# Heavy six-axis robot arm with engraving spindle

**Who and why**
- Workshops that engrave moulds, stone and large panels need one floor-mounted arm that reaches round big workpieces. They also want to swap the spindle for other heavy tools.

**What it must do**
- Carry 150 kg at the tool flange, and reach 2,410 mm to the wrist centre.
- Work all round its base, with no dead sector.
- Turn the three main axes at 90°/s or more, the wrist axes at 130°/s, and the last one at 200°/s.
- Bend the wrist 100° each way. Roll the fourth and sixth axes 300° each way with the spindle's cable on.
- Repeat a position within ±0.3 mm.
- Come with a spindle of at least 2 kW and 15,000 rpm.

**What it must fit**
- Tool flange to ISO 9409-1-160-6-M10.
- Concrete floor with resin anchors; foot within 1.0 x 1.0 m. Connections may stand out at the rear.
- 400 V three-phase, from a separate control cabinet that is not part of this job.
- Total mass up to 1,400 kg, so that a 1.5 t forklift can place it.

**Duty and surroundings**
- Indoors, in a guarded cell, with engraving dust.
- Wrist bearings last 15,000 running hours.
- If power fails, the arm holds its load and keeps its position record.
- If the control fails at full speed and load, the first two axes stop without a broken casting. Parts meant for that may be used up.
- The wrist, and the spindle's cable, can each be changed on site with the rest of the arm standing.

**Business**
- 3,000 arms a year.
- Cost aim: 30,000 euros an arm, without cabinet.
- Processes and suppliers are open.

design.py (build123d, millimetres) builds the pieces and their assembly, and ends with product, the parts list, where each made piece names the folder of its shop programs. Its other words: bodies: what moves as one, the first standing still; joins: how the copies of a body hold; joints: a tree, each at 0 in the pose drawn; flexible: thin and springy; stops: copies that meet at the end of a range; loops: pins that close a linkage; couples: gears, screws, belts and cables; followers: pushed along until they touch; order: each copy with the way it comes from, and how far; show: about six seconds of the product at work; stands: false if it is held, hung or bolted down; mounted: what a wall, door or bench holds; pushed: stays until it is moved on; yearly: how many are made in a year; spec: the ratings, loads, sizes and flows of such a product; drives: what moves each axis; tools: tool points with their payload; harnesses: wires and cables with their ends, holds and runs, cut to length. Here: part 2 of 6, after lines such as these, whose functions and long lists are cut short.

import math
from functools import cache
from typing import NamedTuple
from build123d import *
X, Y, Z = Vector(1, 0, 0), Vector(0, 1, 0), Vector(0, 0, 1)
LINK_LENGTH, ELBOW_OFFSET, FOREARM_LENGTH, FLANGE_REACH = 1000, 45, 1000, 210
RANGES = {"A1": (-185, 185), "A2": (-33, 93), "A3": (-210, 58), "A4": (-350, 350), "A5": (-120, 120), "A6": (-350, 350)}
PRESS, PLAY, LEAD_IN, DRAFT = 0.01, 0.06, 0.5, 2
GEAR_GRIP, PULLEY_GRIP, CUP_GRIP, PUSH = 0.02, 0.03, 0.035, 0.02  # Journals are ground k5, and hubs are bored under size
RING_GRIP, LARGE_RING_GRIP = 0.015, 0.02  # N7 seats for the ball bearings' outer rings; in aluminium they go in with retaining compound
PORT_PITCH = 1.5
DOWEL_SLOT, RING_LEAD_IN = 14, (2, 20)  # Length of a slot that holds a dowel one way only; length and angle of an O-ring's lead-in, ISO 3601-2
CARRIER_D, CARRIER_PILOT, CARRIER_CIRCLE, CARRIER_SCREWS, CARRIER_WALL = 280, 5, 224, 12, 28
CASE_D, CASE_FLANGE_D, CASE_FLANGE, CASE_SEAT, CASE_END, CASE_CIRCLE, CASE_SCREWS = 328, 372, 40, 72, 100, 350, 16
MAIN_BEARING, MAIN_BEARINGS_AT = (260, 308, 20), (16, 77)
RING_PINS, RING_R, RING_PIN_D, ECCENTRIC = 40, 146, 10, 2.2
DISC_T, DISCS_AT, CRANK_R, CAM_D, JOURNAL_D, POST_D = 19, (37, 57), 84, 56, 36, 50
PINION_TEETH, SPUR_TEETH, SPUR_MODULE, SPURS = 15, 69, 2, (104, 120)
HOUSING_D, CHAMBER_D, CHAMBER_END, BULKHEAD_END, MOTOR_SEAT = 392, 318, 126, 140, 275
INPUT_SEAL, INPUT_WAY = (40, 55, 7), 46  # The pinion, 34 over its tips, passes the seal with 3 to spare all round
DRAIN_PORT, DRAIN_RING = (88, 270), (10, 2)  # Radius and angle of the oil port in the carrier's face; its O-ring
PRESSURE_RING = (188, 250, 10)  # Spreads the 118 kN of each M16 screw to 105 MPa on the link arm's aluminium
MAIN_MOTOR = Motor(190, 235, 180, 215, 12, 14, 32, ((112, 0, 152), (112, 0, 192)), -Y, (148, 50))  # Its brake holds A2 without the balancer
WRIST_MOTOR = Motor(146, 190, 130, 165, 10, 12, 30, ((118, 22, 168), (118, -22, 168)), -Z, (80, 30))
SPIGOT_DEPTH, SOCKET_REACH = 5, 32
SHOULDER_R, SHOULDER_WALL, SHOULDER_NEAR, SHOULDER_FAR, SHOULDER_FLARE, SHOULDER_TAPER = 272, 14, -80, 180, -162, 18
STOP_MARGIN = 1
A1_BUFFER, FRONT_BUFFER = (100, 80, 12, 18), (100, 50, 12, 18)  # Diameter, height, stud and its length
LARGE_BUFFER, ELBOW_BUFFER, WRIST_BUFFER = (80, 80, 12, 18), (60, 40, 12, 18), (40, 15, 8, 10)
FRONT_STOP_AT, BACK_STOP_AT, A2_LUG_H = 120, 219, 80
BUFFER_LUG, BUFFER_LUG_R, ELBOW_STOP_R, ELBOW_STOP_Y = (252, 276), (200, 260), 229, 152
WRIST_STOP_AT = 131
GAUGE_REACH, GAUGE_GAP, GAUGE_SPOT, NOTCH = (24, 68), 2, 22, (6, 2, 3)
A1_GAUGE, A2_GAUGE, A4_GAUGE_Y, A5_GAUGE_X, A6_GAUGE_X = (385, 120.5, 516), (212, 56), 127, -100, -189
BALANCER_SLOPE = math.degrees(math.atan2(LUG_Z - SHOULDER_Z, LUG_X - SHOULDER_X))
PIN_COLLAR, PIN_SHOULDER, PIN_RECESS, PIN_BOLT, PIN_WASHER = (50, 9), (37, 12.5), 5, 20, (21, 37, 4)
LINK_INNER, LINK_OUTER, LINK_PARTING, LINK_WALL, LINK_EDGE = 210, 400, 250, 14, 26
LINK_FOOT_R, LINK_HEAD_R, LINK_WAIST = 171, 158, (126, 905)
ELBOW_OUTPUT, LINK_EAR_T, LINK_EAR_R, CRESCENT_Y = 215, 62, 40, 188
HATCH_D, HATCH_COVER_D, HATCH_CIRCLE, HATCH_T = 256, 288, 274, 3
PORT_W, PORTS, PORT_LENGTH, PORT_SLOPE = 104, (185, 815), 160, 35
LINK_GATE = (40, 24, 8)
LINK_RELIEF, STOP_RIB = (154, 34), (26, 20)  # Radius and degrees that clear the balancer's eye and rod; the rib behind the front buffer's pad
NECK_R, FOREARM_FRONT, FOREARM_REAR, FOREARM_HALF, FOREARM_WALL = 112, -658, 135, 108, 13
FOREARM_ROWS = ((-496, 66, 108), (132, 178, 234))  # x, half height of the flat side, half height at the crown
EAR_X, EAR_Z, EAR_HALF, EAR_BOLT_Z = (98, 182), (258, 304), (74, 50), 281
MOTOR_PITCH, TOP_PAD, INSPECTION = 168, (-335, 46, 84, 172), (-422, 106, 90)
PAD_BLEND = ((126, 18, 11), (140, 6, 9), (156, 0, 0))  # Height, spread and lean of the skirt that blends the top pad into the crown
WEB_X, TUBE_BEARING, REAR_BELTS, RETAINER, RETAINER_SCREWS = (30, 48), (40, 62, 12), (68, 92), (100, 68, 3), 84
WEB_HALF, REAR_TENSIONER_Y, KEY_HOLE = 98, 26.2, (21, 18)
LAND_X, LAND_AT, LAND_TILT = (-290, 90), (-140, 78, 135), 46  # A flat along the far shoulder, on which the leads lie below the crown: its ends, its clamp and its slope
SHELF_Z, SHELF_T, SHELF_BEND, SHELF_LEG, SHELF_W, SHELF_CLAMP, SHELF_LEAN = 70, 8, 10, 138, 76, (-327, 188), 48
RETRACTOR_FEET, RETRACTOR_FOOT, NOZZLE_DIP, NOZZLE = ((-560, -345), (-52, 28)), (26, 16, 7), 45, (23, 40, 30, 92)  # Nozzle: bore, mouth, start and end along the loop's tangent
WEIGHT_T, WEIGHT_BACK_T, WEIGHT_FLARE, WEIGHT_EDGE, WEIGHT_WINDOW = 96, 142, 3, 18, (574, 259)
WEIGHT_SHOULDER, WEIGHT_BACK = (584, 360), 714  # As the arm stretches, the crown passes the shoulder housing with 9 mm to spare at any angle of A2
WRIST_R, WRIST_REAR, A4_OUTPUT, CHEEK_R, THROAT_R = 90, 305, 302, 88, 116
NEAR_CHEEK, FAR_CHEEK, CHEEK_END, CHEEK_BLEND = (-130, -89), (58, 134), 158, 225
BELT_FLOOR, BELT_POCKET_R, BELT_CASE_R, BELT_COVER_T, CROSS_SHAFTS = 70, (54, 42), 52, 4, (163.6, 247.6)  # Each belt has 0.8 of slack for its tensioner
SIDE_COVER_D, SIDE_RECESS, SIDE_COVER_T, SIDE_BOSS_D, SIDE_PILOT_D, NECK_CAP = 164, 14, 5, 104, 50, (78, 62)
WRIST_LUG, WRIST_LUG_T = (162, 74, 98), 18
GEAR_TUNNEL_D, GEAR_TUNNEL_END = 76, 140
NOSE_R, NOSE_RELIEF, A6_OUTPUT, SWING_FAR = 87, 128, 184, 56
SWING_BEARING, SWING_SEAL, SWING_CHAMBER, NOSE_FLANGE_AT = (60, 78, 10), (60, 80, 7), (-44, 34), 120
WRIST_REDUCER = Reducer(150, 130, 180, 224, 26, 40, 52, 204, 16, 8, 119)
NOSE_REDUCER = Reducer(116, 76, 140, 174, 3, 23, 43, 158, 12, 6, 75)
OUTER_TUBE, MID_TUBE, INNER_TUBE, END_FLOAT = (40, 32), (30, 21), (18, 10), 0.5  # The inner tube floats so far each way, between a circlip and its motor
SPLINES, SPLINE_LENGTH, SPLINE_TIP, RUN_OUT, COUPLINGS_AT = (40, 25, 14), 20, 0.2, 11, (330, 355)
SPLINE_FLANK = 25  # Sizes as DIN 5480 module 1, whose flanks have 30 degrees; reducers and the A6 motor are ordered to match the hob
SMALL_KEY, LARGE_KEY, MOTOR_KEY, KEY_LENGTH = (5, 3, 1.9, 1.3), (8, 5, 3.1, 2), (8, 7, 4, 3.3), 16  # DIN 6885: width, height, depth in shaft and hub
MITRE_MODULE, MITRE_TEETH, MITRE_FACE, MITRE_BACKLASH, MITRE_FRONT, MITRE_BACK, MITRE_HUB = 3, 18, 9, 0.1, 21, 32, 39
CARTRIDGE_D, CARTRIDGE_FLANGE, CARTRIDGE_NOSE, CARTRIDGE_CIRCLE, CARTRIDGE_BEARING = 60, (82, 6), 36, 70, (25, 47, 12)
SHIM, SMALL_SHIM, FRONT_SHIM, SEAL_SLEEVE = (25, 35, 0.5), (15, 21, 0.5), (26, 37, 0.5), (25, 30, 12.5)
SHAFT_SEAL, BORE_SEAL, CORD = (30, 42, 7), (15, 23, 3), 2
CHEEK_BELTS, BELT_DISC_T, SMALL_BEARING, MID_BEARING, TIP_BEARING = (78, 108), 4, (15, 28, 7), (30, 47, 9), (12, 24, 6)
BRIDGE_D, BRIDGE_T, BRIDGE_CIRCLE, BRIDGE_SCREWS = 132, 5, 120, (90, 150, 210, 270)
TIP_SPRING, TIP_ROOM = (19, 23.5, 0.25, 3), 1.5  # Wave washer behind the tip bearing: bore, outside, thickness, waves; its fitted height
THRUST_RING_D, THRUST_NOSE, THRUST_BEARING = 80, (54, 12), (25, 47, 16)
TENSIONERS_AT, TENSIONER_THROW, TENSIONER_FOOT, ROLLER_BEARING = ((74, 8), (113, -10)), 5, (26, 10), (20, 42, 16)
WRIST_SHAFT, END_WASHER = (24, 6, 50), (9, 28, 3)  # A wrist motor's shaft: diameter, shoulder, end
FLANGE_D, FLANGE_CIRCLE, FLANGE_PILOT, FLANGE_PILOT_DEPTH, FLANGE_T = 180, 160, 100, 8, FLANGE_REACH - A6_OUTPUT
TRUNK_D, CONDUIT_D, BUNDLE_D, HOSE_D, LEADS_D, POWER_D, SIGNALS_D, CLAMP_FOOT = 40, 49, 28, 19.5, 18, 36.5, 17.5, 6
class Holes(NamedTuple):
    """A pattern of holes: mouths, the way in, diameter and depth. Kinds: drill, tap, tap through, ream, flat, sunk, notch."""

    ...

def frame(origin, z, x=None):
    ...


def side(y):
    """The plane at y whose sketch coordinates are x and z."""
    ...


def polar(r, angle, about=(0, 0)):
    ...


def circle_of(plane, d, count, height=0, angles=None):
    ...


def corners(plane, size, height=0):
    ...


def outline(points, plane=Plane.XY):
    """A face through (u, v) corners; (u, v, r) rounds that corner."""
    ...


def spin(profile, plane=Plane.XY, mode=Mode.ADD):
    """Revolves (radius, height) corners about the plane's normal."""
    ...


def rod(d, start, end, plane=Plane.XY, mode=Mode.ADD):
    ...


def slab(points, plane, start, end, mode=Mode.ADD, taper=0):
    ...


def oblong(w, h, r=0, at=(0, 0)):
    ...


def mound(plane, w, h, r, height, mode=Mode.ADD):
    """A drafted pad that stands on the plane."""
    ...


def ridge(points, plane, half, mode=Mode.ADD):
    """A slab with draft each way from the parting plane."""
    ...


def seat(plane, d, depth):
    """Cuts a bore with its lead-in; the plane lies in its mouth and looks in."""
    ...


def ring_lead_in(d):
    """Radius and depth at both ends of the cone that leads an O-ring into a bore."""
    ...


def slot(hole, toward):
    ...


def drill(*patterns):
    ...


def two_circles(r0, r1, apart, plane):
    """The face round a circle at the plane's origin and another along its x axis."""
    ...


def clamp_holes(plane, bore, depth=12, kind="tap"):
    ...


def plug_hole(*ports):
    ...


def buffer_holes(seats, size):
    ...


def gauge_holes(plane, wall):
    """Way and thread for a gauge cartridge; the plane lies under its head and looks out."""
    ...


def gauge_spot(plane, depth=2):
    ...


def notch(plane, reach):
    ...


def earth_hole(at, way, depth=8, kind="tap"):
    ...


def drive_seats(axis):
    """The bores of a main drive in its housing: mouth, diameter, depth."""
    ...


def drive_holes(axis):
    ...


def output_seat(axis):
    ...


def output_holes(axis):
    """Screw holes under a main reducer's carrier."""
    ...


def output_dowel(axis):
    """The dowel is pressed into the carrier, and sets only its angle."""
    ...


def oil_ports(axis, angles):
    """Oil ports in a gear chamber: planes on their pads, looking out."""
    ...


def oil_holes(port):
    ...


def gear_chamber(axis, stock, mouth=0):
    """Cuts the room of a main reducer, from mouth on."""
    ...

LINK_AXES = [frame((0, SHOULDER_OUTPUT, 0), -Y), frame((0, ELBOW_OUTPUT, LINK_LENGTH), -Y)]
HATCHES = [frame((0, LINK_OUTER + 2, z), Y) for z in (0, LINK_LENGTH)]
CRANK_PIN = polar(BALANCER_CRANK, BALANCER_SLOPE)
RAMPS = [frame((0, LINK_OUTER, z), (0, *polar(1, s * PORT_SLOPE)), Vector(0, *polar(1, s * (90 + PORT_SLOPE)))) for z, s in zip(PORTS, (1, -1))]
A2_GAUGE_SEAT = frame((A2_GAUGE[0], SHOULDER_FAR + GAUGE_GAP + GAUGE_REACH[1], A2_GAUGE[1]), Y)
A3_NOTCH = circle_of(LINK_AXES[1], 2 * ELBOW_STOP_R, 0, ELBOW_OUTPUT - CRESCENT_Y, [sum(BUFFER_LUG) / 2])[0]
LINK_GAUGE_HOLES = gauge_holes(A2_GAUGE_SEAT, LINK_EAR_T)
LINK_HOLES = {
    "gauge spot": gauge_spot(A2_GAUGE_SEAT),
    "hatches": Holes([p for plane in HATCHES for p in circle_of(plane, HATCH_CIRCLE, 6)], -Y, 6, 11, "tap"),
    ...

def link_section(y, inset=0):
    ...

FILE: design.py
def link_body(inset):
    with BuildPart() as part:
        loft([link_section(y, inset) for y in (LINK_INNER + 3 + inset, LINK_PARTING, LINK_OUTER - inset)], ruled=True)
        fillet(part.edges().group_by(Axis.Y)[0] + part.edges().group_by(Axis.Y)[-1], LINK_EDGE - inset)
    return part.part


def link_relief(inset, start):
    """Cuts the foot back behind the balancer's pin, from start outward."""
    r, span = LINK_RELIEF[0] - inset, LINK_RELIEF[1]
    first, last = BALANCER_SLOPE, BALANCER_SLOPE - span
    ends = [polar(160, a + s * 90, polar(r, a)) for a, s in ((first, 1), (last, -1))]
    corner = polar(r / math.cos(math.radians(span / 2)), (first + last) / 2)
    points = [ends[0], (*corner, r), ends[1], polar(60, last, ends[1]), polar(100, first, ends[0])]
    lean = (LINK_OUTER - start) * math.tan(math.radians(1.6))
    u, v = polar(-lean, (first + last) / 2)
    loft([outline(points, side(start)), Pos(u, 0, v) * outline(points, side(LINK_OUTER))], ruled=True, mode=Mode.SUBTRACT)


def link_room(past=10):
    """The hollow of the link arm, with its two hatches and two cable ports."""
    with BuildPart() as part:
        add(link_body(LINK_WALL))
        link_relief(LINK_WALL, LINK_INNER)
        slab(oblong(2 * STOP_RIB[0], STOP_RIB[1], 8, (LINK_WALL + 6 - LINK_FOOT_R, FRONT_STOP_AT)), side(0), -LINK_OUTER, -LINK_INNER, Mode.SUBTRACT)
        for axis, hatch in zip(LINK_AXES, HATCHES):
            spin([(0, 0), (165, 0), (135, -CARRIER_WALL - 2), (0, -CARRIER_WALL - 2)], axis, Mode.SUBTRACT)
            rod(HATCH_COVER_D + 60, -22, 0, hatch, Mode.SUBTRACT)
            spin([(0, axis.origin.Y + CARRIER_WALL - LINK_OUTER), (HATCH_D / 2, axis.origin.Y + CARRIER_WALL - LINK_OUTER, 2), (HATCH_D / 2, 3), (HATCH_D / 2 - past / 10, 3 + past), (0, 3 + past)], hatch)
            spin([(0, 6 - CARRIER_WALL), (82, 6 - CARRIER_WALL), (90, -CARRIER_WALL - 3), (0, -CARRIER_WALL - 3)], axis)
        # Keeps the wall even behind the crescent
        slab([(105, 165, 20), (105, 238, 14), (0, 270, 230), (-105, 238, 14), (-105, 165, 20)], side(LINK_INNER + 20), 0, LINK_INNER + 20 - CRESCENT_Y - LINK_WALL, taper=DRAFT)
        for z, way, ramp in zip(PORTS, (1, -1), RAMPS):
            mound(frame((0, LINK_OUTER - 30, z + way * PORT_LENGTH / 2), Y), PORT_W + 2, PORT_LENGTH + 2, 8, 33 + past)
            slab([(-2, 0), (70, 0), (70, -22), (-40, -22)], Plane(ramp.origin, x_dir=ramp.x_dir, z_dir=-ramp.y_dir), -PORT_W / 2 - 10, PORT_W / 2 + 10, Mode.SUBTRACT)
    return part.part


def link_skin(stock=0):
    with BuildPart() as part:
        add(link_body(0))
        link_relief(0, LINK_PARTING)
        # Crescent that follows the shoulder housing, and the bosses for the carriers and hatch covers
        loft([link_section(y, LINK_EDGE - 8).intersect(side(y) * Face(Wire.make_circle(SHOULDER_R - 2 + (y - LINK_INNER) / 20))).face() for y in (CRESCENT_Y, LINK_INNER + 14)], ruled=True)
        for axis, hatch in zip(LINK_AXES, HATCHES):
            spin([(0, -25), (151, -25), (150, CARRIER_PILOT + stock), (0, CARRIER_PILOT + stock)], axis)
            spin([(0, -28), (HATCH_COVER_D / 2 + 2, -28), (HATCH_COVER_D / 2 + 1, stock), (0, stock)], hatch)
        # Ear for the balancer's pin, whose flank meets the back buffer of A2, and the pad for the front one
        crank = Plane((0, LINK_PARTING, 0), x_dir=(CRANK_PIN[0], 0, CRANK_PIN[1]), z_dir=-Y)
        tip = BACK_STOP_AT + LARGE_BUFFER[0] / 2
        slab([(130, -100), (172, -LINK_EAR_R - 1, 30), (tip, -LINK_EAR_R - 1, 8), (tip, 10, 30), (225, 104, 30), (130, 104)], crank, 0, LINK_EAR_T, taper=DRAFT)
        spin([(0, -1), (16, -1), (15, 2), (0, 2)], A2_GAUGE_SEAT)
        for end in (LINK_EAR_T, LINK_PARTING - SHOULDER_FAR - FRONT_BUFFER[0] - 4):
            slab(oblong(36, FRONT_BUFFER[0] + 20, 8, (17 - LINK_FOOT_R, FRONT_STOP_AT)), side(LINK_PARTING), 0, end, taper=DRAFT)
        # Ear with the horn between the A3 buffers, and the boss for the A3 notch
        elbow, (inner, outer) = frame((0, LINK_PARTING, LINK_LENGTH), -Y), BUFFER_LUG_R
        low, high = BUFFER_LUG[1] + RANGES["A3"][1] + STOP_MARGIN - 360, BUFFER_LUG[0] + RANGES["A3"][0] - STOP_MARGIN
        on_face = lambda r, a, s: polar(ELBOW_BUFFER[1] - 3.4, a + s * 90, polar(r, a))
        middle, reach = (low + high) / 2, LINK_PARTING - ELBOW_STOP_Y + ELBOW_BUFFER[0] / 2
        rim = [on_face(outer, low, 1), (*polar(outer + 12, middle), 240), on_face(outer, high, -1)]
        slab([polar(140, low - 25), on_face(inner - 10, low, 1), *rim, on_face(inner - 10, high, -1), polar(140, high + 25)], elbow, 0, LINK_PARTING - LINK_INNER - 2, taper=DRAFT)
        slab([on_face(inner, low, 1), *rim, on_face(inner, high, -1), (*polar(inner + 24, middle), 120)], elbow, 0, reach, taper=DRAFT)
        spin([(0, 0), (7, 0), (8, 30), (0, 30)], frame(A3_NOTCH, Y))
        # Pad where the casting is gated
        gate = [(LINK_GATE[0] / 2 - abs(v) * math.tan(math.radians(DRAFT)), LINK_PARTING + v) for v in (-LINK_GATE[2], 0, LINK_GATE[1])]
        slab(gate + [(-x, y) for x, y in gate[::-1]], Plane.XY, -LINK_FOOT_R - 1, 8 - LINK_FOOT_R)
    return part.part


def make_link_arm():
    with BuildPart() as part:
        add(link_skin())
        add(link_room(), mode=Mode.SUBTRACT)
        for axis in LINK_AXES:
            seat(*output_seat(axis))
            slot(output_dowel(axis), axis.origin)
            rod(PRESSURE_RING[1] + 2, -CARRIER_WALL - 3, -CARRIER_WALL, axis, Mode.SUBTRACT)
        drill(*(output_holes(axis) for axis in LINK_AXES), *LINK_HOLES.values(), *LINK_GAUGE_HOLES)
    return part.part


# ---------------------------------------------------------------- Forearm

A3_AXIS = frame((0, ELBOW_OUTPUT, -ELBOW_OFFSET), -Y)
A4_IN_FOREARM = frame((A4_OUTPUT - FOREARM_LENGTH, 0, 0), X)
WRIST_MOTOR_SEATS = [frame((FOREARM_REAR, 0, z), X, -Y) for z in (MOTOR_PITCH, -MOTOR_PITCH, 0)]  # A4, A5, A6
REAR_WALL = 20
REAR_TENSIONERS = [frame((WEB_X[1] + RETAINER[2] - 1, REAR_TENSIONER_Y, s * MOTOR_PITCH / 2), X, Z) for s in (1, -1)]  # A4, A5
INSPECTION_HOLES = [frame((INSPECTION[0], s * FOREARM_HALF, 0), -s * Y) for s in (-1, 1)]
FOREARM_RISE = Vector(FOREARM_ROWS[1][0] - FOREARM_ROWS[0][0], 0, FOREARM_ROWS[1][2] - FOREARM_ROWS[0][2]).normalized()
FOREARM_CLAMPS = [frame(LAND_AT, FOREARM_RISE.cross(Vector(0, *polar(1, -LAND_TILT))).normalized(), FOREARM_RISE), frame((88, -FOREARM_HALF, 135), -Y, Z)]
RETRACTOR_PAD = frame((RETRACTOR_FEET[0][0], FOREARM_HALF + SHELF_T, sum(RETRACTOR_FEET[1]) / 2), Y)
FOREARM_PORTS = oil_ports(A3_AXIS, (225, 292.5))
RETAINER_SEAT = frame((WEB_X[1], 0, 0), X, Z)
LUG_SPAN = [ELBOW_OUTPUT - ELBOW_STOP_Y + s * (ELBOW_BUFFER[0] / 2 + 3) for s in (-1, 1)]
FOREARM_SEATS = {
    "wrist": (frame((FOREARM_FRONT, 0, 0), X), WRIST_REDUCER.case, 14),
    "bearing": (frame((WEB_X[1], 0, 0), -X), TUBE_BEARING[1] - LARGE_RING_GRIP, TUBE_BEARING[2]),
    **{f"motor {k}": (frame(plane.origin, -X), WRIST_MOTOR.spigot, SPIGOT_DEPTH) for k, plane in enumerate(WRIST_MOTOR_SEATS)},
    **{f"cap {k}": (plane, INSPECTION[2], FOREARM_WALL + 1) for k, plane in enumerate(INSPECTION_HOLES)},
}
WRIST_DOWEL = Holes(circle_of(A4_IN_FOREARM, WRIST_REDUCER.circle, 0, WRIST_REDUCER.seat, [0]), X, 10 + PUSH, 11)  # In a slot behind the belt housing
FOREARM_HOLES = {
    "wrist": Holes(circle_of(A4_IN_FOREARM, WRIST_REDUCER.circle, WRIST_REDUCER.screws, WRIST_REDUCER.seat)[1:-1], X, 8, 19, "tap"),
    "motors": Holes([p for plane in WRIST_MOTOR_SEATS for p in circle_of(plane, WRIST_MOTOR.circle, 4)], -X, 10, 24, "tap"),
    "web": Holes([Vector(WEB_X[1], 0, 0)], -X, 56, WEB_X[1] - WEB_X[0]),
    "retainer": Holes([Vector(WEB_X[1], 0, s * RETAINER_SCREWS / 2) for s in (1, -1)], -X, 6, WEB_X[1] - WEB_X[0], "tap through"),
    "keys": Holes([plane.offset(FOREARM_REAR - plane.origin.X).origin for plane in REAR_TENSIONERS], -X, KEY_HOLE[1], FOREARM_REAR - REAR_TENSIONERS[0].origin.X, "flat"),
    "tensioners": Holes([plane.origin for plane in REAR_TENSIONERS], -X, 6, REAR_TENSIONERS[0].origin.X - WEB_X[0], "tap through"),
    "weight": Holes([Vector(EAR_X[1], 0, s * EAR_BOLT_Z) for s in (1, -1)], -X, 22, EAR_X[1] - EAR_X[0]),
    "weight heads": Holes([Vector(EAR_X[0], 0, s * EAR_BOLT_Z) for s in (1, -1)], X, PIN_WASHER[1] + 1, 25, "flat"),
    "dowels": Holes([Vector(EAR_X[1], 28, s * EAR_BOLT_Z) for s in (1, -1)], -X, 10, 11, "ream"),
    "ear tooling": Holes(corners(Plane.YZ.offset(EAR_X[0]), (70, 500)), X, 7, FOREARM_REAR - EAR_X[0]),
    "pad": Holes([Vector(TOP_PAD[0], s * 24, TOP_PAD[3]) for s in (1, -1)], -Z, 10, 16, "tap"),
    "side tooling": Holes(circle_of(A3_AXIS, 2 * BUFFER_LUG_R[1] - 20, 0, LUG_SPAN[0], (259, 269)), -Y, 8, LUG_SPAN[1] - LUG_SPAN[0] + 3),
    "pad tooling": Holes([Vector(TOP_PAD[0] + s * 12, 46, TOP_PAD[3] - 11) for s in (1, -1)], -Y, 8, 92),
    "shelf": Holes([Vector(RETRACTOR_FEET[0][1], FOREARM_HALF, z) for z in RETRACTOR_FEET[1]], -Y, 8, FOREARM_WALL, "tap through"),
    "earth": earth_hole((86, FOREARM_HALF, 152), -Y, FOREARM_WALL, "tap through"),
    "retractor": Holes([Vector(RETRACTOR_FEET[0][0], RETRACTOR_PAD.origin.Y, z) for z in RETRACTOR_FEET[1]], -Y, 8, 15, "tap"),
    **{f"clamp {k}": clamp_holes(FOREARM_CLAMPS[k], bore) for k, bore in enumerate((BUNDLE_D, LEADS_D))},
}
A3_STOPS = [frame(circle_of(A3_AXIS, 2 * ELBOW_STOP_R, 0, ELBOW_OUTPUT - ELBOW_STOP_Y, [a])[0], A3_AXIS.from_local_coords(polar(1, a + s * 90)) - A3_AXIS.origin, Y) for a, s in zip(BUFFER_LUG, (-1, 1))]
A3_GAUGE_SEAT = frame(A3_NOTCH - Z * (LINK_LENGTH + ELBOW_OFFSET), -Y).offset(GAUGE_GAP + GAUGE_REACH[1])
A4_NOTCH = Vector(CROSS_SHAFTS[1] + BELT_CASE_R, A4_GAUGE_Y, 0)
A4_GAUGE_SEAT = frame(A4_NOTCH - X * FOREARM_LENGTH, X).offset(GAUGE_GAP + GAUGE_REACH[1])
FOREARM_JIG_HOLES = [*(h for port in FOREARM_PORTS for h in oil_holes(port)), *buffer_holes(A3_STOPS, ELBOW_BUFFER), *gauge_holes(A3_GAUGE_SEAT, GAUGE_REACH[1]), *gauge_holes(A4_GAUGE_SEAT, 26)]
A3_GAUGE_SPOT = gauge_spot(A3_GAUGE_SEAT, 22)


def forearm_section(x, flat, crown, half=FOREARM_HALF, edge=10):
    """Flat sides under an arched top and bottom."""
    arcs = [Edge.make_three_point_arc((half, s * flat), (0, s * crown), (-half, s * flat)) for s in (1, -1)]
    face = Face(Wire([*arcs, *(Edge.make_line((s * half, flat), (s * half, -flat)) for s in (1, -1))]))
    return Plane.YZ.offset(x) * face.fillet_2d(edge, face.vertices())


def cable_land(inset):
    """Cuts the flat along the far shoulder, which runs out at both ends"""
    land, (start, end) = FOREARM_CLAMPS[0], (x - LAND_AT[0] for x in LAND_X)
    profile = [(start, 24 - inset), (start + 60, -inset, 80), (end - 50, -inset, 80), (end, 24 - inset)]
    slab(profile, Plane(land.origin, x_dir=land.x_dir, z_dir=-land.y_dir), -70, 70, Mode.SUBTRACT)


def forearm_room():
    (x0, flat0, crown0), (x1, flat1, crown1), wall = *FOREARM_ROWS, FOREARM_WALL
    with BuildPart() as part:
        rows = ((x0 - 18, 42, 86, 82), (x0 + 2, flat0 - 11, crown0 - wall - 3, FOREARM_HALF - wall - 2),
                (x0 + wall, flat0 - 8, crown0 - wall, FOREARM_HALF - wall), (FOREARM_REAR - REAR_WALL, flat1 - 12, crown1 - wall - 4, FOREARM_HALF - wall))
        loft([forearm_section(*row) for row in rows], ruled=True)
        cable_land(wall)
        spin([(0, FOREARM_FRONT - 10), (84, FOREARM_FRONT - 10), (84, FOREARM_FRONT + 32), (NECK_R - wall, FOREARM_FRONT + 50), (NECK_R - wall, x0 - 30), (88, x0 + 20), (0, x0 + 20)], Plane.YZ)
        # What stays: the wall under the A3 motor, the gear chamber's floor and the web of the A4 tube's bearing
        slab(oblong(266, 232, 20, (-15, 0)), A3_AXIS, MOTOR_SEAT - 24, MOTOR_SEAT + 60, Mode.SUBTRACT)
        rod(HOUSING_D - 6, CASE_SEAT, BULKHEAD_END, A3_AXIS, Mode.SUBTRACT)
        slab(oblong(240, 2 * WEB_HALF), Plane.YZ, WEB_X[0], WEB_X[1] + RETAINER[2], Mode.SUBTRACT)
        rod(150, MOTOR_SEAT - 25, MOTOR_SEAT + 10, A3_AXIS)
        for plane in WRIST_MOTOR_SEATS:
            rod(WRIST_MOTOR.spigot - 14, -REAR_WALL - 1, 10, plane)
        rod(INSPECTION[2] - 8, -10, 2 * FOREARM_HALF + 10, INSPECTION_HOLES[0])
    return part.part

def forearm_skin(stock=0):
    (x0, flat0, crown0), (x1, _, _) = FOREARM_ROWS
    with BuildPart() as part:
        loft([forearm_section(x0 - 26, 48, 100, 92), *(forearm_section(*row) for row in FOREARM_ROWS)], ruled=True)
        fillet(part.edges().group_by(Axis.X)[-1], 8)
        cable_land(0)
        spin([(0, FOREARM_FRONT - stock), (NECK_R, FOREARM_FRONT - stock), (NECK_R, x0 - 20, 60), (100, x0 + 24), (0, x0 + 24)], frame((0, 0, 0), X, Z))
        # Rear wall with the motors' pad and the counterweight's ears
        rear = [(s * u, t * v, r) for s, t in ((1, 1), (-1, 1), (-1, -1), (1, -1)) for u, v, r in ((EAR_HALF[0], 245, 30), (EAR_HALF[1], EAR_Z[1], 8))[:: s * t]]
        slab(rear, Plane.YZ, EAR_X[0], EAR_X[1] + stock)
        slab(oblong(200, 2 * EAR_Z[0]), Plane.YZ, FOREARM_REAR - 3, EAR_X[1] + stock, Mode.SUBTRACT)
        slab(oblong(142, 480, 8), Plane.YZ, FOREARM_REAR - 6, FOREARM_REAR + stock)
        # Gear housing of A3 with the buffers' lug
        spin([(0, CASE_SEAT - stock), (HOUSING_D / 2, CASE_SEAT - stock), (HOUSING_D / 2 + 2, BULKHEAD_END - 1, 6), (0, BULKHEAD_END - 1)], A3_AXIS)
        (inner, outer), (top, under) = BUFFER_LUG_R, LUG_SPAN
        lug = [(inner, top), (outer, top, 4), (outer, under, 4), (ELBOW_STOP_R + 12, under + 3), (inner - 10, BULKHEAD_END - 12), (inner - 10, CASE_SEAT + 1), (inner, CASE_SEAT + 1)]
        u, v = polar(1, BUFFER_LUG[0])
        revolve(outline(lug, Plane(A3_AXIS.origin, x_dir=(u, 0, v), z_dir=(v, 0, -u))), Axis(A3_AXIS.origin, -Y), BUFFER_LUG[1] - BUFFER_LUG[0])
        for port in FOREARM_PORTS:
            rod(30, -20, 0, port)
        # Pad for equipment on top, and the retractor's pad
        mound(frame((TOP_PAD[0], 0, 110), Z), TOP_PAD[1] + 4, TOP_PAD[2] + 4, 7, TOP_PAD[3] - 110)
        loft([outline(oblong(TOP_PAD[1] + 2 * spread, TOP_PAD[2] + 2 * spread, 6 + spread), frame((TOP_PAD[0], 0, z), Z).rotated((0, -lean, 0))) for z, spread, lean in PAD_BLEND])
        mound(RETRACTOR_PAD.offset(-30), 32, 112, 7, 30)
        mound(frame((A4_GAUGE_SEAT.origin.X - 11, NECK_R - 4, 0), Y), 26, 34, 5, A4_GAUGE_Y + 18 - NECK_R)  # For the A4 gauge
        # The A3 motor's recess, which opens toward the front
        loft([outline(oblong(204, 204, 24), A3_AXIS.offset(MOTOR_SEAT)), outline(oblong(240, 208, 24, (-16, 0)), A3_AXIS.offset(MOTOR_SEAT + 50))], ruled=True, mode=Mode.SUBTRACT)
        slab(oblong(198, 198, 24), A3_AXIS, MOTOR_SEAT - 2, MOTOR_SEAT + stock)
    return part.part


def forearm_casting(stock=0):
    with BuildPart() as part:
        add(forearm_skin(stock))
        add(forearm_room(), mode=Mode.SUBTRACT)
        gear_chamber(A3_AXIS, stock)
    return part.part


def make_forearm():
    with BuildPart() as part:
        add(forearm_casting())
        slab(oblong(RETAINER[0] + 1, RETAINER[1] + 1, 33), RETAINER_SEAT, 0, RETAINER[2], Mode.SUBTRACT)
        slab(oblong(40, 40, at=(20 - GAUGE_SPOT / 2, 0)), A4_GAUGE_SEAT, 0, 3, Mode.SUBTRACT)
        for bore in (*drive_seats(A3_AXIS).values(), *FOREARM_SEATS.values()):
            seat(*bore)
        drill(*drive_holes(A3_AXIS).values(), *FOREARM_HOLES.values(), A3_GAUGE_SPOT, *FOREARM_JIG_HOLES)
        slot(WRIST_DOWEL, FOREARM_FRONT * X)
    return part.part


WEIGHT_GRIP = EAR_X[1] - EAR_X[0] - FOREARM_HOLES["weight heads"].depth
WEIGHT_HOLES = {
    "bolts": Holes(FOREARM_HOLES["weight"].at, X, 20, 34, "tap"),
    "dowel": Holes(FOREARM_HOLES["dowels"].at[:1], X, 10, 11, "ream"),
}
WEIGHT_SLOT = (Holes(FOREARM_HOLES["dowels"].at[1:], X, 10 + PUSH, 11), WEIGHT_HOLES["dowel"].at[0])


def weight_pockets():
    """Outlines of the pockets in the counterweight's far side"""
    (wx, wz), rim = WEIGHT_WINDOW, 22
    back = [(WEIGHT_BACK - rim - 4, 60, 100), (WEIGHT_BACK - rim - 48, 215, 8), (wx + rim, 215, 8)]
    leg = [(wx - 14, wz + rim, 6), (wx - 14, WEIGHT_SHOULDER[1] - rim - 14, 6), (400, EAR_Z[1] + 6, 6), (400, wz + rim, 6)]
    flipped = lambda points: [(x, -z, r) for x, z, r in points[::-1]]
    return back + flipped(back), leg, flipped(leg)


def counterweight_casting(stock=0):
    """A bow round the wrist motors, with legs that taper to the forearm's ears."""
    sections = []
    for s in (-1, 0, 1):
        k, along = 3 * abs(s), Vector(*polar(1, s * WEIGHT_FLARE))
        plane = Plane(Vector(EAR_X[1], s * WEIGHT_T / 2, 0) - along * EAR_X[1], x_dir=along, z_dir=along.cross(Z))
        (wx, wz), (sx, sz), toe = WEIGHT_WINDOW, WEIGHT_SHOULDER, EAR_X[1] - 40
        with BuildSketch() as sketch:
            with BuildLine():
                Polyline((sx - k, sz - k), (toe, EAR_Z[1] - 3 - k), (toe, wz + k), (wx + k, wz + k), (wx + k, -wz - k), (toe, -wz - k), (toe, 3 + k - EAR_Z[1]), (sx - k, k - sz))
                ThreePointArc((sx - k, k - sz), (WEIGHT_BACK - k, 0), (sx - k, sz - k))
            make_face()
            fillet(sketch.vertices().group_by(Axis.X)[-1], 75 - k)
            fillet(sketch.vertices().filter_by_position(Axis.X, wx - 1, wx + 3), 12 + k)
        sections.append(plane * sketch.face())
    with BuildPart() as part:
        loft(sections, ruled=True)
        fillet([e for e in part.edges() if abs(e.center().Y) > WEIGHT_T / 2 and e.center().X > EAR_X[1]], WEIGHT_EDGE)
        Box(3 * WEIGHT_BACK, WEIGHT_BACK_T, 3 * sz, mode=Mode.INTERSECT)
        slab([(0, -50), (EAR_X[1] - stock / 2, -50), (EAR_X[1] - stock, 0), (EAR_X[1] - stock / 2, 50), (0, 50)], Plane.XY, -sz, sz, Mode.SUBTRACT)
        for pocket in weight_pockets():
            slab(pocket, side(0), -80, -2, Mode.SUBTRACT, DRAFT)
    return part.part


def make_counterweight():
    with BuildPart() as part:
        add(counterweight_casting())
        drill(*WEIGHT_HOLES.values())
        slot(*WEIGHT_SLOT)
    return part.part


# ---------------------------------------------------------------- Wrist housings

A4_AXIS, A5_AXIS, A6_AXIS = frame((A4_OUTPUT, 0, 0), X), frame((0, NEAR_CHEEK[1], 0), Y), frame((-A6_OUTPUT, 0, 0), X)
A4_SCREW_ANGLES = [a + turn for turn in (90, 270) for a in (-60, -36, -12, 12, 36, 60)]
CARTRIDGES = [frame((x, 0, 0), Y) for x in (0, *CROSS_SHAFTS)]
BELT_COVER_SCREWS = [(-76, 0), *((x, s * z) for x, z in ((0, 76), (105, 60), (210, 51)) for s in (1, -1))]
TENSIONERS = [frame((x, BELT_FLOOR, z), Y) for x, z in TENSIONERS_AT]  # A6, A5
A5_GAUGE_SEAT, A6_GAUGE_SEAT = (frame((x, y + GAUGE_GAP + GAUGE_REACH[0], 0), Y) for x, y in ((A5_GAUGE_X, SWING_FAR - 2), (A6_GAUGE_X, FLANGE_D / 2)))
A5_STOPS = [frame((0, 0, 0), (-v, 0, s * u), Y).shift_origin((WRIST_STOP_AT * u, 0, s * WRIST_STOP_AT * v)).offset(-NOSE_R - WRIST_BUFFER[1])
            for s in (1, -1) for u, v in [polar(1, 180 - RANGES["A5"][1] - STOP_MARGIN)]]
THRUST_AT = CROSS_SHAFTS[1] + MITRE_HUB + SHIM[2]
WRIST_SEATS = {
    "thrust ring": (frame((A4_OUTPUT, 0, 0), -X), THRUST_RING_D, A4_OUTPUT - THRUST_AT),
    "carrier": (frame((WRIST_REAR, 0, 0), -X), WRIST_REDUCER.carrier, WRIST_REAR - A4_OUTPUT),
    "side cover": (frame((0, NEAR_CHEEK[0], 0), Y), SIDE_COVER_D + 1, SIDE_RECESS),
    "pilot": (frame((0, NEAR_CHEEK[0] + SIDE_RECESS, 0), Y), SIDE_PILOT_D, NEAR_CHEEK[1] - NEAR_CHEEK[0] - SIDE_RECESS + 1),
    "bridge": (frame((0, FAR_CHEEK[1], 0), -Y), BRIDGE_D, BRIDGE_T),
    "cap": (frame((CROSS_SHAFTS[1], -WRIST_R - 2, 0), Y), NECK_CAP[1], 32),
    **{f"cartridge {k}": (frame((p.origin.X, BELT_FLOOR, 0), -Y), CARTRIDGE_D + PRESS + PUSH, 50 if k else 13) for k, p in enumerate(CARTRIDGES)},
}
WRIST_PORT = frame((222, 0, -WRIST_R - 2), -Z)
WRIST_HOLES = {
    "carrier": Holes(circle_of(A4_AXIS, WRIST_REDUCER.carrier_circle, 0, 0, A4_SCREW_ANGLES), -X, 8, 18, "tap"),
    "tip": Holes([Vector(GEAR_TUNNEL_END, 0, 0)], -X, TIP_BEARING[1], TIP_BEARING[2] + TIP_ROOM - 2, "ream"),
    "cheek": Holes(circle_of(A5_AXIS, WRIST_REDUCER.carrier_circle, 16, NEAR_CHEEK[0] + SIDE_RECESS - NEAR_CHEEK[1]), Y, 9, NEAR_CHEEK[1] - NEAR_CHEEK[0] - SIDE_RECESS),
    "cartridges": Holes([p for plane in CARTRIDGES for p in circle_of(plane, CARTRIDGE_CIRCLE, 4, BELT_FLOOR)], -Y, 4, 7.5, "tap"),
    "bridge": Holes(circle_of(CARTRIDGES[0], BRIDGE_CIRCLE, 0, FAR_CHEEK[1] - BRIDGE_T, BRIDGE_SCREWS), -Y, 4, 9, "tap"),
    "cover": Holes([Vector(x, FAR_CHEEK[1], z) for x, z in BELT_COVER_SCREWS], -Y, 6, 11, "tap"),
    "tooling": Holes([Vector(132, NEAR_CHEEK[0], s * 77) for s in (1, -1)], Y, 5, NEAR_CHEEK[1] - NEAR_CHEEK[0]),
    "lugs": Holes([Vector(*WRIST_LUG[:2], s * WRIST_LUG[2]) for s in (1, -1)], X, 8, WRIST_LUG_T),
    "oil": Holes([WRIST_PORT.origin], Z, 12, 24, "tap through", PORT_PITCH),
    "tensioners": Holes([plane.origin for plane in TENSIONERS], -Y, 6, BELT_FLOOR - FAR_CHEEK[0], "tap through"),
    "A4 notch": Holes([A4_NOTCH], -X, *NOTCH[1:], "notch"),
    "gauge spot": gauge_spot(A5_GAUGE_SEAT),
    **{f"buffer seat {k}": Holes([plane.offset(12).origin], -plane.z_dir, WRIST_BUFFER[0] + 4, 12, "flat") for k, plane in enumerate(A5_STOPS)},
}
WRIST_JIG_HOLES = [*buffer_holes(A5_STOPS, WRIST_BUFFER), *gauge_holes(A5_GAUGE_SEAT, GAUGE_REACH[0] - 2)]


def wrist_room():
    """The gear chamber in the wrist's neck."""
    with BuildPart() as part:
        spin([(0, 176), (70, 176, 14), (70, 272, 14), (0, 272)], Plane.YZ)
        split(bisect_by=side(42))
        rod(GEAR_TUNNEL_D, GEAR_TUNNEL_END, WRIST_REAR + 10, Plane.YZ)
        rod(NECK_CAP[1] - 8, -10, 60, WRIST_SEATS["cap"][0])
    return part.part


def wrist_casting(stock=0):
    swing = 180 - RANGES["A5"][1] - 2  # The nose lies this far from the neck at the end of its travel
    with BuildPart() as part:
        # Fork: round cheeks on a block that blends into the neck
        fork = lambda k: [(-100, NEAR_CHEEK[0]), (CHEEK_END - k, NEAR_CHEEK[0], 30), (CHEEK_BLEND - k, -55), (CHEEK_BLEND - k, 60), (CHEEK_END - k, 100), (-100, 100)]
        loft([outline(fork(4 * abs(s)), Plane.XY.offset(s * CHEEK_R)) for s in (-1, 0, 1)], ruled=True)
        extrude(two_circles(CHEEK_R, CHEEK_R - 4, CHEEK_BLEND, side(0)), 140, both=True, mode=Mode.INTERSECT)
        fillet([e for e in part.edges() if e.bounding_box().max.Y < -54 and e.bounding_box().size.X > 5 and e.bounding_box().size.Z > 0.01], 5)
        rod(2 * WRIST_R, THROAT_R - 20, WRIST_REAR + stock, frame((0, 0, 0), X, Y))
        extrude(two_circles(CHEEK_R - 1, BELT_CASE_R, CROSS_SHAFTS[1], side(FAR_CHEEK[1] + stock)), FAR_CHEEK[1] + stock - FAR_CHEEK[0], dir=-Y)
        rod(NECK_CAP[0] + 6, -stock, 24, WRIST_SEATS["cap"][0])
        rod(28, -12, 0, WRIST_PORT)
        # Throat, cut back for the nose at both ends of its travel
        apex = (NOSE_R + 2) / math.sin(math.radians(swing))
        slab([(-120, -130), polar(150, -swing, (apex, 0)), (apex, 0), polar(150, swing, (apex, 0)), (-120, 130)], side(0), -FAR_CHEEK[0], 1 - NEAR_CHEEK[1], Mode.SUBTRACT)
        rod(2 * THROAT_R, -FAR_CHEEK[0], 1 - NEAR_CHEEK[1], side(0), Mode.SUBTRACT)
        rod(WRIST_REDUCER.carrier + 4, -1, stock, A5_AXIS)
        for s in (1, -1):
            slab([(12, s * 88), (135, s * 70, 10), (160, s * 100), (12, s * 100)], side(0), -104, -FAR_CHEEK[0], Mode.SUBTRACT)
        for s in (1, -1):
            slab(oblong(22, 36, 8, (WRIST_LUG[1], s * (WRIST_LUG[2] - 8))), Plane.YZ, WRIST_LUG[0], WRIST_LUG[0] + WRIST_LUG_T)
        extrude(two_circles(13, 24, 30, frame((A5_GAUGE_X, FAR_CHEEK[0], 0), Y)), A5_GAUGE_SEAT.origin.Y + 2 - FAR_CHEEK[0], dir=Y)  # Ear for the A5 gauge
        extrude(two_circles(*(r - stock for r in BELT_POCKET_R), CROSS_SHAFTS[1], side(BELT_FLOOR + stock)), 70, dir=Y, mode=Mode.SUBTRACT)
        add(wrist_room(), mode=Mode.SUBTRACT)
        for plane, d, depth in (bore for name, bore in WRIST_SEATS.items() if name != "bridge"):
            rod(d - 8, -2 * stock, depth - stock * (d > 100), plane, Mode.SUBTRACT)
    return part.part


def make_wrist_body():
    with BuildPart() as part:
        add(wrist_casting())
        for bore in WRIST_SEATS.values():
            seat(*bore)
        drill(*WRIST_HOLES.values(), *WRIST_JIG_HOLES)
    return part.part


SWING_FACE, NOSE_END = NEAR_CHEEK[1] + WRIST_REDUCER.seat, A6_OUTPUT - NOSE_REDUCER.seat
SWING_SEATS = {
    "A5 case": (frame((0, SWING_FACE, 0), Y), WRIST_REDUCER.case, 14),
    "seal": (frame((0, SWING_FAR, 0), -Y), *SWING_SEAL[1:]),
    "bearing": (frame((0, SWING_FAR - SWING_SEAL[2], 0), -Y), SWING_BEARING[1] - LARGE_RING_GRIP, SWING_BEARING[2]),
    "A6 case": (frame((-NOSE_END, 0, 0), X), NOSE_REDUCER.case, 22),
    "cartridge": (frame((-NOSE_FLANGE_AT, 0, 0), X), CARTRIDGE_D + PRESS + PUSH, NOSE_FLANGE_AT + SWING_CHAMBER[0] + 1),
}
SWING_PORTS = [frame((0, 12, s * 102), s * Z) for s in (1, -1)]  # Filler and drain of the gear chamber
NOSE_PORT = frame((-127, -NOSE_R - 1, 0), -Y)  # Tell-tale of the dry room behind the A6 reducer
SWING_HOLES = {
    "A5 case": Holes(circle_of(A5_AXIS, WRIST_REDUCER.circle, WRIST_REDUCER.screws, WRIST_REDUCER.seat), Y, 8, 18, "tap"),
    "A6 case": Holes(circle_of(A6_AXIS, NOSE_REDUCER.circle, NOSE_REDUCER.screws, NOSE_REDUCER.seat), X, 6, 14, "tap"),
    "cartridge": Holes(circle_of(SWING_SEATS["cartridge"][0], CARTRIDGE_CIRCLE, 4), X, 4, 7.5, "tap"),
    "A5 notch": notch(A5_GAUGE_SEAT, GAUGE_REACH[0]),
    "gauge spot": gauge_spot(A6_GAUGE_SEAT),
}
SWING_JIG_HOLES = [*(holes for port, depth in zip((*SWING_PORTS, NOSE_PORT), (26, 26, 46)) for holes in (plug_hole(port), Holes([port.origin], -port.z_dir, 8, depth))), *gauge_holes(A6_GAUGE_SEAT, GAUGE_REACH[0])]


def swing_skin(stock=0):
    rim, flat = WRIST_REDUCER.flange_d / 2, SWING_FAR - 2
    with BuildPart() as part:
        rod(2 * NOSE_R, 30, NOSE_END + stock, frame((0, 0, 0), -X, Z))
        ridge([(-NOSE_RELIEF, flat, 4), (0, flat), (0, 100), (-NOSE_RELIEF, 100)], Plane.XY, 100, Mode.SUBTRACT)
        rod(2 * rim + 4, -100, SWING_FACE, CARTRIDGES[0], Mode.SUBTRACT)
        spin([(0, SWING_FACE - stock), (rim, SWING_FACE - stock), (rim, SWING_FACE + 30, 6), (96, SWING_FACE + 44, 10), (92, flat - 5, 14), (56, flat - 2), (54, SWING_FAR + stock), (0, SWING_FAR + stock)], CARTRIDGES[0])
        rod(24, -10, 0, NOSE_PORT)
        for port in SWING_PORTS:
            spin([(0, -12), (14, -12), (12, 0), (0, 0)], port)
        # Horn that holds the A6 gauge over the tool flange
        under, top = FLANGE_D / 2 + 3, A6_GAUGE_SEAT.origin.Y + 2
        ridge([(-NOSE_RELIEF - 4, 80), (-NOSE_RELIEF - 8, 96), (-NOSE_END - 4, top, 8), (A6_GAUGE_X - 10, top), (A6_GAUGE_X - 10, under), (3 - NOSE_END, under, 2), (3 - NOSE_END, 80)], Plane.XY, 14)
    return part.part


def swing_rooms(stock=0):
    """The gear chamber, and the way through the nose."""
    with BuildPart() as part:
        wall, floor = SWING_CHAMBER
        add(Solid.revolve(outline([(0, SWING_FACE - 10), (82, SWING_FACE - 10), (76, floor, 12), (0, floor)]), 360, Axis.Y).split(Plane.YZ.offset(wall)))
        rod(SWING_BEARING[1] - 6, 0, SWING_FAR + 10, CARTRIDGES[0])
        way, room, step = CARTRIDGE_D / 2 - 4, CARTRIDGE_FLANGE[0] / 2 + 2, NOSE_FLANGE_AT + stock
        spin([(0, 40), (way, 40), (way, step), (room, step), (room, 132), (62, 139), (62, NOSE_END + 10), (0, NOSE_END + 10)], frame((0, 0, 0), -X))
    return part.part


def make_swing_housing():
    with BuildPart() as part:
        add(swing_skin())
        add(swing_rooms(), mode=Mode.SUBTRACT)
        for bore in SWING_SEATS.values():
            seat(*bore)
        mouth, d, _ = SWING_SEATS["cartridge"]
        spin([(0, 0), *ring_lead_in(d), (0, RING_LEAD_IN[0])], mouth, Mode.SUBTRACT)
        drill(*SWING_HOLES.values(), *SWING_JIG_HOLES)
    return part.part


# ---------------------------------------------------------------- Servomotors (bought), inside


def motor_rooms(m):
    """Diameter, start and end of the stator, the brake, the resolver and the two bearings."""
    brake_d, brake_length = m.brake
    pack = m.length - 54 - brake_length
    return {"stator": (m.square - 42, 28, pack), "brake": (brake_d, pack + 24, pack + 24 + brake_length), "resolver": (52, m.length - 24, m.length - 6), "bearings": [(62, z, z + 16) for z in (4, pack + 4)]}


def motor_housing(m):
    half, notch, cap = m.square / 2 - 3, m.circle / 8**0.5 - m.screw, m.length - 28 - m.brake[1]
    with BuildPart() as part:
        slab(oblong(m.square, m.square, 22), Plane.XY, 0, m.flange)
        spin([(0, -3.5), (m.spigot / 2 - 0.6, -3.5), (m.spigot / 2 - PLAY / 2, -3), (m.spigot / 2 - PLAY / 2, 0), (0, 0)])
        slab([(*polar(math.hypot(u, v), math.degrees(math.atan2(v, u)) + turn), 4) for turn in range(0, 360, 90) for u, v in ((half, notch), (notch, notch), (notch, half))], Plane.XY, m.flange, cap)
        for size, start, end in ((half - 9, cap, cap + 3), (half - 5, cap + 3, m.length)):
            slab([(*polar(size / math.cos(math.pi / 8), 22.5 + a), 8) for a in range(0, 360, 45)], Plane.XY, start, end)
        chamfer(part.edges().group_by(Axis.Z)[-1], 4)
        slab([polar(14, a) for a in range(0, 360, 60)], Plane.XY, m.length, m.length + 6)
        for p in circle_of(Plane.XY, 2 * half - 40, 4, m.length):
            rod(10, 0, 3, frame(p, Z))
        # Tie bolts in the corners of the end cap, and a raised plate on each side
        for p in circle_of(Plane.XY, 2 * half - 11, 4, cap + 3):
            spin([(0, 0), (8, 0), (8, 16), (6, 16), (6, 23, 1), (0, 23)], frame(p, Z))
        for p in circle_of(Plane.XY, 2 * half, 0, (m.flange + cap) / 2, range(0, 360, 90)):
            slab(oblong(cap - m.flange - 24, 2 * notch - 24, 4), frame(p, (p.X, p.Y, 0), Z), 0, 2)
        for x, y, z in m.sockets:
            rod(22, half - 10, x, frame((0, y, z), X))
            spin([(0, -15), (13, -15, 5), (13, SOCKET_REACH), (0, SOCKET_REACH)], frame((x, y, z), m.mouth))
        rooms = motor_rooms(m)
        for room in (rooms["stator"], rooms["brake"], rooms["resolver"], *rooms["bearings"], (m.shaft + 3, -4, m.length - 5)):
            rod(*room, mode=Mode.SUBTRACT)
        drill(Holes(circle_of(Plane.XY, m.circle, 4), Z, m.screw + 1.5, m.flange))
    return part.part


def ring(bore, d, start, end):
    with BuildPart() as part:
        spin(oblong((d - bore) / 2, end - start, at=((d + bore) / 4, (start + end) / 2)))
    return part.part


def motor_stator(m):
    d, start, end = motor_rooms(m)["stator"]
    r, bore = d / 2, m.square / 4 + 0.7
    with BuildPart() as part:
        spin([(bore, start + 12), (bore + 3, start + 12), (bore + 3, start, 4), (r - 3, start, 4), (r - 3, start + 12), (r, start + 12),
              (r, end - 12), (r - 3, end - 12), (r - 3, end, 4), (bore + 3, end, 4), (bore + 3, end - 12), (bore, end - 12)])
    return part.part


def key_for(d):
    return SMALL_KEY if d < 17 else LARGE_KEY


def keyway(bore, key, start, end):
    slab(oblong(bore / 2 + key[3], key[0], at=(bore / 4 + key[3] / 2, 0)), Plane.XY, start, end, Mode.SUBTRACT)


def spline_flanks(size, play=0):
    """Root, pitch and tip point of each involute flank, in turn round the shaft. A socket, which has the play, keeps clear of the hobbed root fillet."""
    teeth = size - 2
    pitch = teeth / 2
    rolled = lambda r: math.acos(min(pitch * math.cos(math.radians(SPLINE_FLANK)) / r, 1))
    half = lambda r: math.degrees((math.pi / 2 + play) / teeth + math.tan(rolled(pitch)) - rolled(pitch) - math.tan(rolled(r)) + rolled(r))
    radii = (pitch - (0.5 if play > 0 else 1.25), pitch, size / 2 - SPLINE_TIP / 4)
    return [[polar(r, k * 360 / teeth + s * half(r)) for r in radii[::-s]] for k in range(teeth) for s in (-1, 1)]


def spline(size, start, end, play=0, mode=Mode.ADD):
    flanks = spline_flanks(size, play)
    edges = [edge for a, b in zip(flanks, flanks[1:] + flanks[:1]) for edge in (Edge.make_three_point_arc(*a), Edge.make_line(a[-1], b[0]))]
    extrude(Pos(Z=start) * Face(Wire(edges)), end - start, dir=Z, mode=mode)


def spline_socket(size, start, end):
    spline(size, start, end, PLAY, Mode.SUBTRACT)


MAIN_SHAFT = 58  # Length of a main motor's keyed shaft
SHAFT_END_HOLE, WRIST_END_HOLE = Holes([-Z * MAIN_SHAFT], Z, 8, 20, "tap"), Holes([-Z * WRIST_SHAFT[2]], Z, 8, 20, "tap")


def motor_rotor(m, splined=False):
    _, start, end = motor_rooms(m)["stator"]
    d, shoulder, length = WRIST_SHAFT
    with BuildPart() as part:
        rod(30 - PLAY, 0, m.length - 7)
        rod(m.square / 2, start + 12, end - 12)
        rod(m.shaft + 2, 20.1, end + 3.9)
        if m is MAIN_MOTOR:
            rod(m.shaft, -MAIN_SHAFT, 3)
            slab(oblong(8, 10, at=(m.shaft / 2 - 1, 0)), Plane.XY, 5 - MAIN_SHAFT, -10)
            drill(SHAFT_END_HOLE)
        else:
            rod(m.shaft - PLAY, -shoulder, 0)
            rod(d + 8, -shoulder, 2 - shoulder)
            if splined:
                spline(SPLINES[2], -shoulder - SPLINE_LENGTH, -shoulder, -PLAY / 2)
            else:
                rod(d, -length, -shoulder)
                slab(oblong(MOTOR_KEY[1], MOTOR_KEY[0], at=(d / 2 - MOTOR_KEY[2] + MOTOR_KEY[1] / 2, 0)), Plane.XY, 5 - length, -shoulder - 9)
                drill(WRIST_END_HOLE)
    return part.part


def make_main_motor():
    return motor_housing(MAIN_MOTOR)


def make_main_stator():
    return motor_stator(MAIN_MOTOR)


def make_main_rotor():
    return motor_rotor(MAIN_MOTOR)


def make_main_brake():
    return ring(30.6, *motor_rooms(MAIN_MOTOR)["brake"])


def make_wrist_motor():
    return motor_housing(WRIST_MOTOR)


def make_wrist_stator():
    return motor_stator(WRIST_MOTOR)


def make_wrist_rotor():
    return motor_rotor(WRIST_MOTOR)


def make_a6_rotor():
    return motor_rotor(WRIST_MOTOR, splined=True)


def make_wrist_brake():
    return ring(30.6, *motor_rooms(WRIST_MOTOR)["brake"])


def make_resolver():
    d, start, end = motor_rooms(MAIN_MOTOR)["resolver"]
    return ring(30.6, d, 0, end - start)


def make_motor_bearing():
    d, start, end = motor_rooms(MAIN_MOTOR)["bearings"][0]
    return ring(30, d, 0, end - start)


# ---------------------------------------------------------------- Cycloidal reducers (bought)

CRANKS = [Pos(*polar(CRANK_R, a)) for a in (0, 120, 240)]


def make_reducer_case():
    r, flange, bore, (first, second) = CASE_D / 2 - PLAY / 2, CASE_FLANGE_D / 2, MAIN_BEARING[1] / 2, MAIN_BEARINGS_AT
    pins = first + MAIN_BEARING[2]
    with BuildPart() as part:
        spin([(bore, 6), (r, 6), (r, CASE_FLANGE), (flange, CASE_FLANGE), (flange, CASE_SEAT), (r, CASE_SEAT), (r, 82), (r - 2.4, 82), (r - 2.4, 86), (r, 86),
              (r, CASE_END - 1), (r - 1, CASE_END), (bore, CASE_END), (bore, second), (RING_R, second), (RING_R, pins), (bore, pins)])
        add([Solid.make_cylinder(RING_PIN_D / 2, second - pins, frame((*polar(RING_R, k * 360 / RING_PINS), pins), Z)) for k in range(RING_PINS)])
        drill(Holes(circle_of(Plane.XY, CASE_CIRCLE, CASE_SCREWS, CASE_FLANGE), Z, 13.5, CASE_SEAT - CASE_FLANGE))
    return part.part


CARRIER_HOLES = Holes(circle_of(Plane.XY, CARRIER_CIRCLE, CARRIER_SCREWS), Z, 16, 25, "tap")


def make_reducer_carrier():
    r, track, (first, second) = CARRIER_D / 2 - PLAY / 2, MAIN_BEARING[0] / 2 - PLAY / 2, MAIN_BEARINGS_AT
    with BuildPart() as part:
        spin([(0, 0), (r - 1, 0), (r, 1), (r, first - 0.03), (track, first - 0.03), (track, DISCS_AT[0] - 0.1), (0, DISCS_AT[0] - 0.1)])
        back, lip = DISCS_AT[1] + DISC_T + 0.1, second + MAIN_BEARING[2] + 0.03
        spin([(24, back), (track, back), (track, lip), (r, lip), (r, CASE_END + 1), (24, CASE_END + 1)])
        for crank in CRANKS:
            rod(POST_D, 30, 80, frame(-crank.position, Z))
            rod(JOURNAL_D, 14, CASE_END + 1, frame(crank.position, Z), Mode.SUBTRACT)
        port, (bore, cord) = [Vector(polar(*DRAIN_PORT))], DRAIN_RING
        drill(CARRIER_HOLES, output_dowel(Plane.XY)._replace(way=Z, d=10, kind="ream"), Holes(port, Z, 8, DISCS_AT[0]), Holes(port, Z, bore + 2 * cord, 0.8 * cord))
    return part.part


def make_cycloid_disc():
    points = []
    for k in range(12 * (RING_PINS - 1)):
        t = k * 30 / (RING_PINS - 1)
        pin = Vector(polar(-ECCENTRIC, RING_PINS * t, polar(RING_R, t)))
        normal = Vector(polar(-ECCENTRIC * RING_PINS, RING_PINS * t, polar(RING_R, t))).normalized()
        points.append(pin - normal * (RING_PIN_D / 2 + 0.2))
    with BuildPart() as part:
        extrude(Face(Wire(Edge.make_spline(points, periodic=True))), DISC_T, dir=Z)
        drill(Holes([Vector(), *circle_of(Plane.XY, 2 * CRANK_R, 6, angles=range(0, 360, 60))], Z, CAM_D, DISC_T))
    return part.part


def make_crankshaft():
    with BuildPart() as part:
        rod(JOURNAL_D - PLAY, 14.1, SPURS[0])
        for z, s in zip(DISCS_AT, (1, -1)):
            rod(CAM_D - PLAY, z, z + DISC_T, frame((s * ECCENTRIC, 0, 0), Z))
        rod(SPUR_MODULE * SPUR_TEETH - 0.2, *SPURS)
    return part.part


def make_input_gear():
    """A cone behind the pinion opens the seal's lip."""
    sleeve = MOTOR_SEAT - MAIN_SHAFT
    with BuildPart() as part:
        r, shank = SPUR_MODULE * PINION_TEETH / 2 - 0.1, INPUT_SEAL[0] / 2
        spin([(0, SPURS[0] - 1), (r, SPURS[0] - 1), (r, SPURS[1] + 1), (r + SPUR_MODULE, SPURS[1] + 1), (shank, SPURS[1] + 7), (shank, sleeve - 16), (22, sleeve - 10), (22, MOTOR_SEAT - 6), (0, MOTOR_SEAT - 6)])
        rod(MAIN_MOTOR.shaft, sleeve, MOTOR_SEAT, mode=Mode.SUBTRACT)
        slab(oblong(8.4, 10, at=(MAIN_MOTOR.shaft / 2 - 1, 0)), Plane.XY, sleeve, MOTOR_SEAT, Mode.SUBTRACT)
        rod(9, 0, sleeve, mode=Mode.SUBTRACT)
    return part.part


def make_main_bearing():
    return ring(*MAIN_BEARING[:2], 0, MAIN_BEARING[2])


def lip_seal(bore, d, width):
    with BuildPart() as part:
        r = bore / 2
        spin([(r + 1, 0), (d / 2, 0), (d / 2, width), (d / 2 - 2, width), (d / 2 - 2, 2), (r + 3, 2), (r + 2.5, width - 1), (r + 0.6, width - 1), (r - (d - bore) / 20 - 0.2, width - 2)])
    return part.part


def make_output_seal():
    return lip_seal(CARRIER_D, MAIN_BEARING[1], 9)


def make_input_seal():
    return lip_seal(*INPUT_SEAL)


def o_ring(middle_r, cord):
    with BuildPart() as part:
        Torus(middle_r, cord / 2)
    return part.part

def gland(d, middle):
    """Floor, start and end of the groove for an O-ring that seals in a bore."""
    return d - 1.6 * CORD, middle - 0.7 * CORD, middle + 0.7 * CORD


def bore_o_ring(d):
    return o_ring((gland(d, 0)[0] + d) / 4, CORD)


def face_o_ring(size):
    return o_ring(sum(size) / 2, size[1])


def make_case_o_ring():
    return o_ring(CASE_D / 2 - 1.2, 3)


def roller_ring(g):
    """Bore, outside, start and end of a wrist reducer's crossed-roller set."""
    return g.carrier - 8, g.carrier + 12, 10, 22


def small_case(g, dowelled=False):
    screws = circle_of(Plane.XY, g.circle, g.screws, g.flange)
    r, bore, start = g.case / 2 - PLAY / 2, g.carrier / 2 + 0.05, min(g.flange, 4)
    with BuildPart() as part:
        spin([(bore, start), (r, start), (r, g.end - 1), (r - 1, g.end), (bore, g.end)])
        add(ring(2 * bore, g.flange_d, g.flange, g.seat))
        add(ring(*roller_ring(g)), mode=Mode.SUBTRACT)
        drill(Holes(screws[1:-1] if dowelled else screws, Z, 1.1 * g.screw, g.seat - g.flange))
        if dowelled:
            drill(Holes([Vector(g.circle / 2, 0, g.flange)], Z, 10, g.seat - g.flange))
        if g is NOSE_REDUCER:
            drill(Holes(screws, Z, 11, 7))
    return part.part


A5_CARRIER_HOLES = Holes(circle_of(Plane.XY, WRIST_REDUCER.carrier_circle, 16), Z, 8, 16, "tap")
A6_CARRIER_HOLES = Holes(circle_of(Plane.XY, NOSE_REDUCER.carrier_circle, 12), Z, 8, 14, "tap")
A6_DOWEL_HOLE = Holes([Vector(48, 0, 0)], Z, 10, 11, "ream")
A4_CAM, FLAT_CAM = 24, 14  # Where an eccentric's cam begins


def small_carrier(g, size, cam, *patterns):
    r, (race, _, start, end) = g.carrier / 2 - PLAY / 2, roller_ring(g)
    with BuildPart() as part:
        bore = size / 2 + 8
        spin([(bore, 0), (r - 1, 0), (r, 1), (r, g.end), (bore, g.end), (bore, g.end - 10), (bore + 6, g.end - 10), (bore + 6, cam), (bore, cam)])
        add(ring(race - PLAY, g.carrier, start - 0.03, end + 0.03), mode=Mode.SUBTRACT)
        drill(*patterns)
    return part.part


def small_input(g, size, cam, floor=0):
    with BuildPart() as part:
        rod(size + 16 - PLAY, cam - 8, g.end)
        rod(size + 27, cam + 0.05, g.end - 10.05)
        rod(size + 1, 0, g.end - SPLINE_LENGTH, mode=Mode.SUBTRACT)
        spline_socket(size, g.end - SPLINE_LENGTH, g.end)
        if floor:
            rod(size + 2, g.end - SPLINE_LENGTH - floor, g.end - SPLINE_LENGTH - END_FLOAT)
    return part.part


def make_a4_case():
    return small_case(WRIST_REDUCER, dowelled=True)


def make_a5_case():
    return small_case(WRIST_REDUCER)


def make_a6_case():
    return small_case(NOSE_REDUCER)


def make_wrist_rollers():
    return ring(*roller_ring(WRIST_REDUCER))


def make_nose_rollers():
    return ring(*roller_ring(NOSE_REDUCER))


def make_a4_carrier():
    at = circle_of(Plane.XY, WRIST_REDUCER.carrier_circle, 0, WRIST_REDUCER.end, A4_SCREW_ANGLES)
    return small_carrier(WRIST_REDUCER, SPLINES[0], A4_CAM, Holes(at, -Z, 9, WRIST_REDUCER.end), Holes(at, -Z, 14, 12))


def make_a5_carrier():
    return small_carrier(WRIST_REDUCER, SPLINES[2], FLAT_CAM, A5_CARRIER_HOLES, Holes([Vector()], Z, SIDE_PILOT_D, 5))
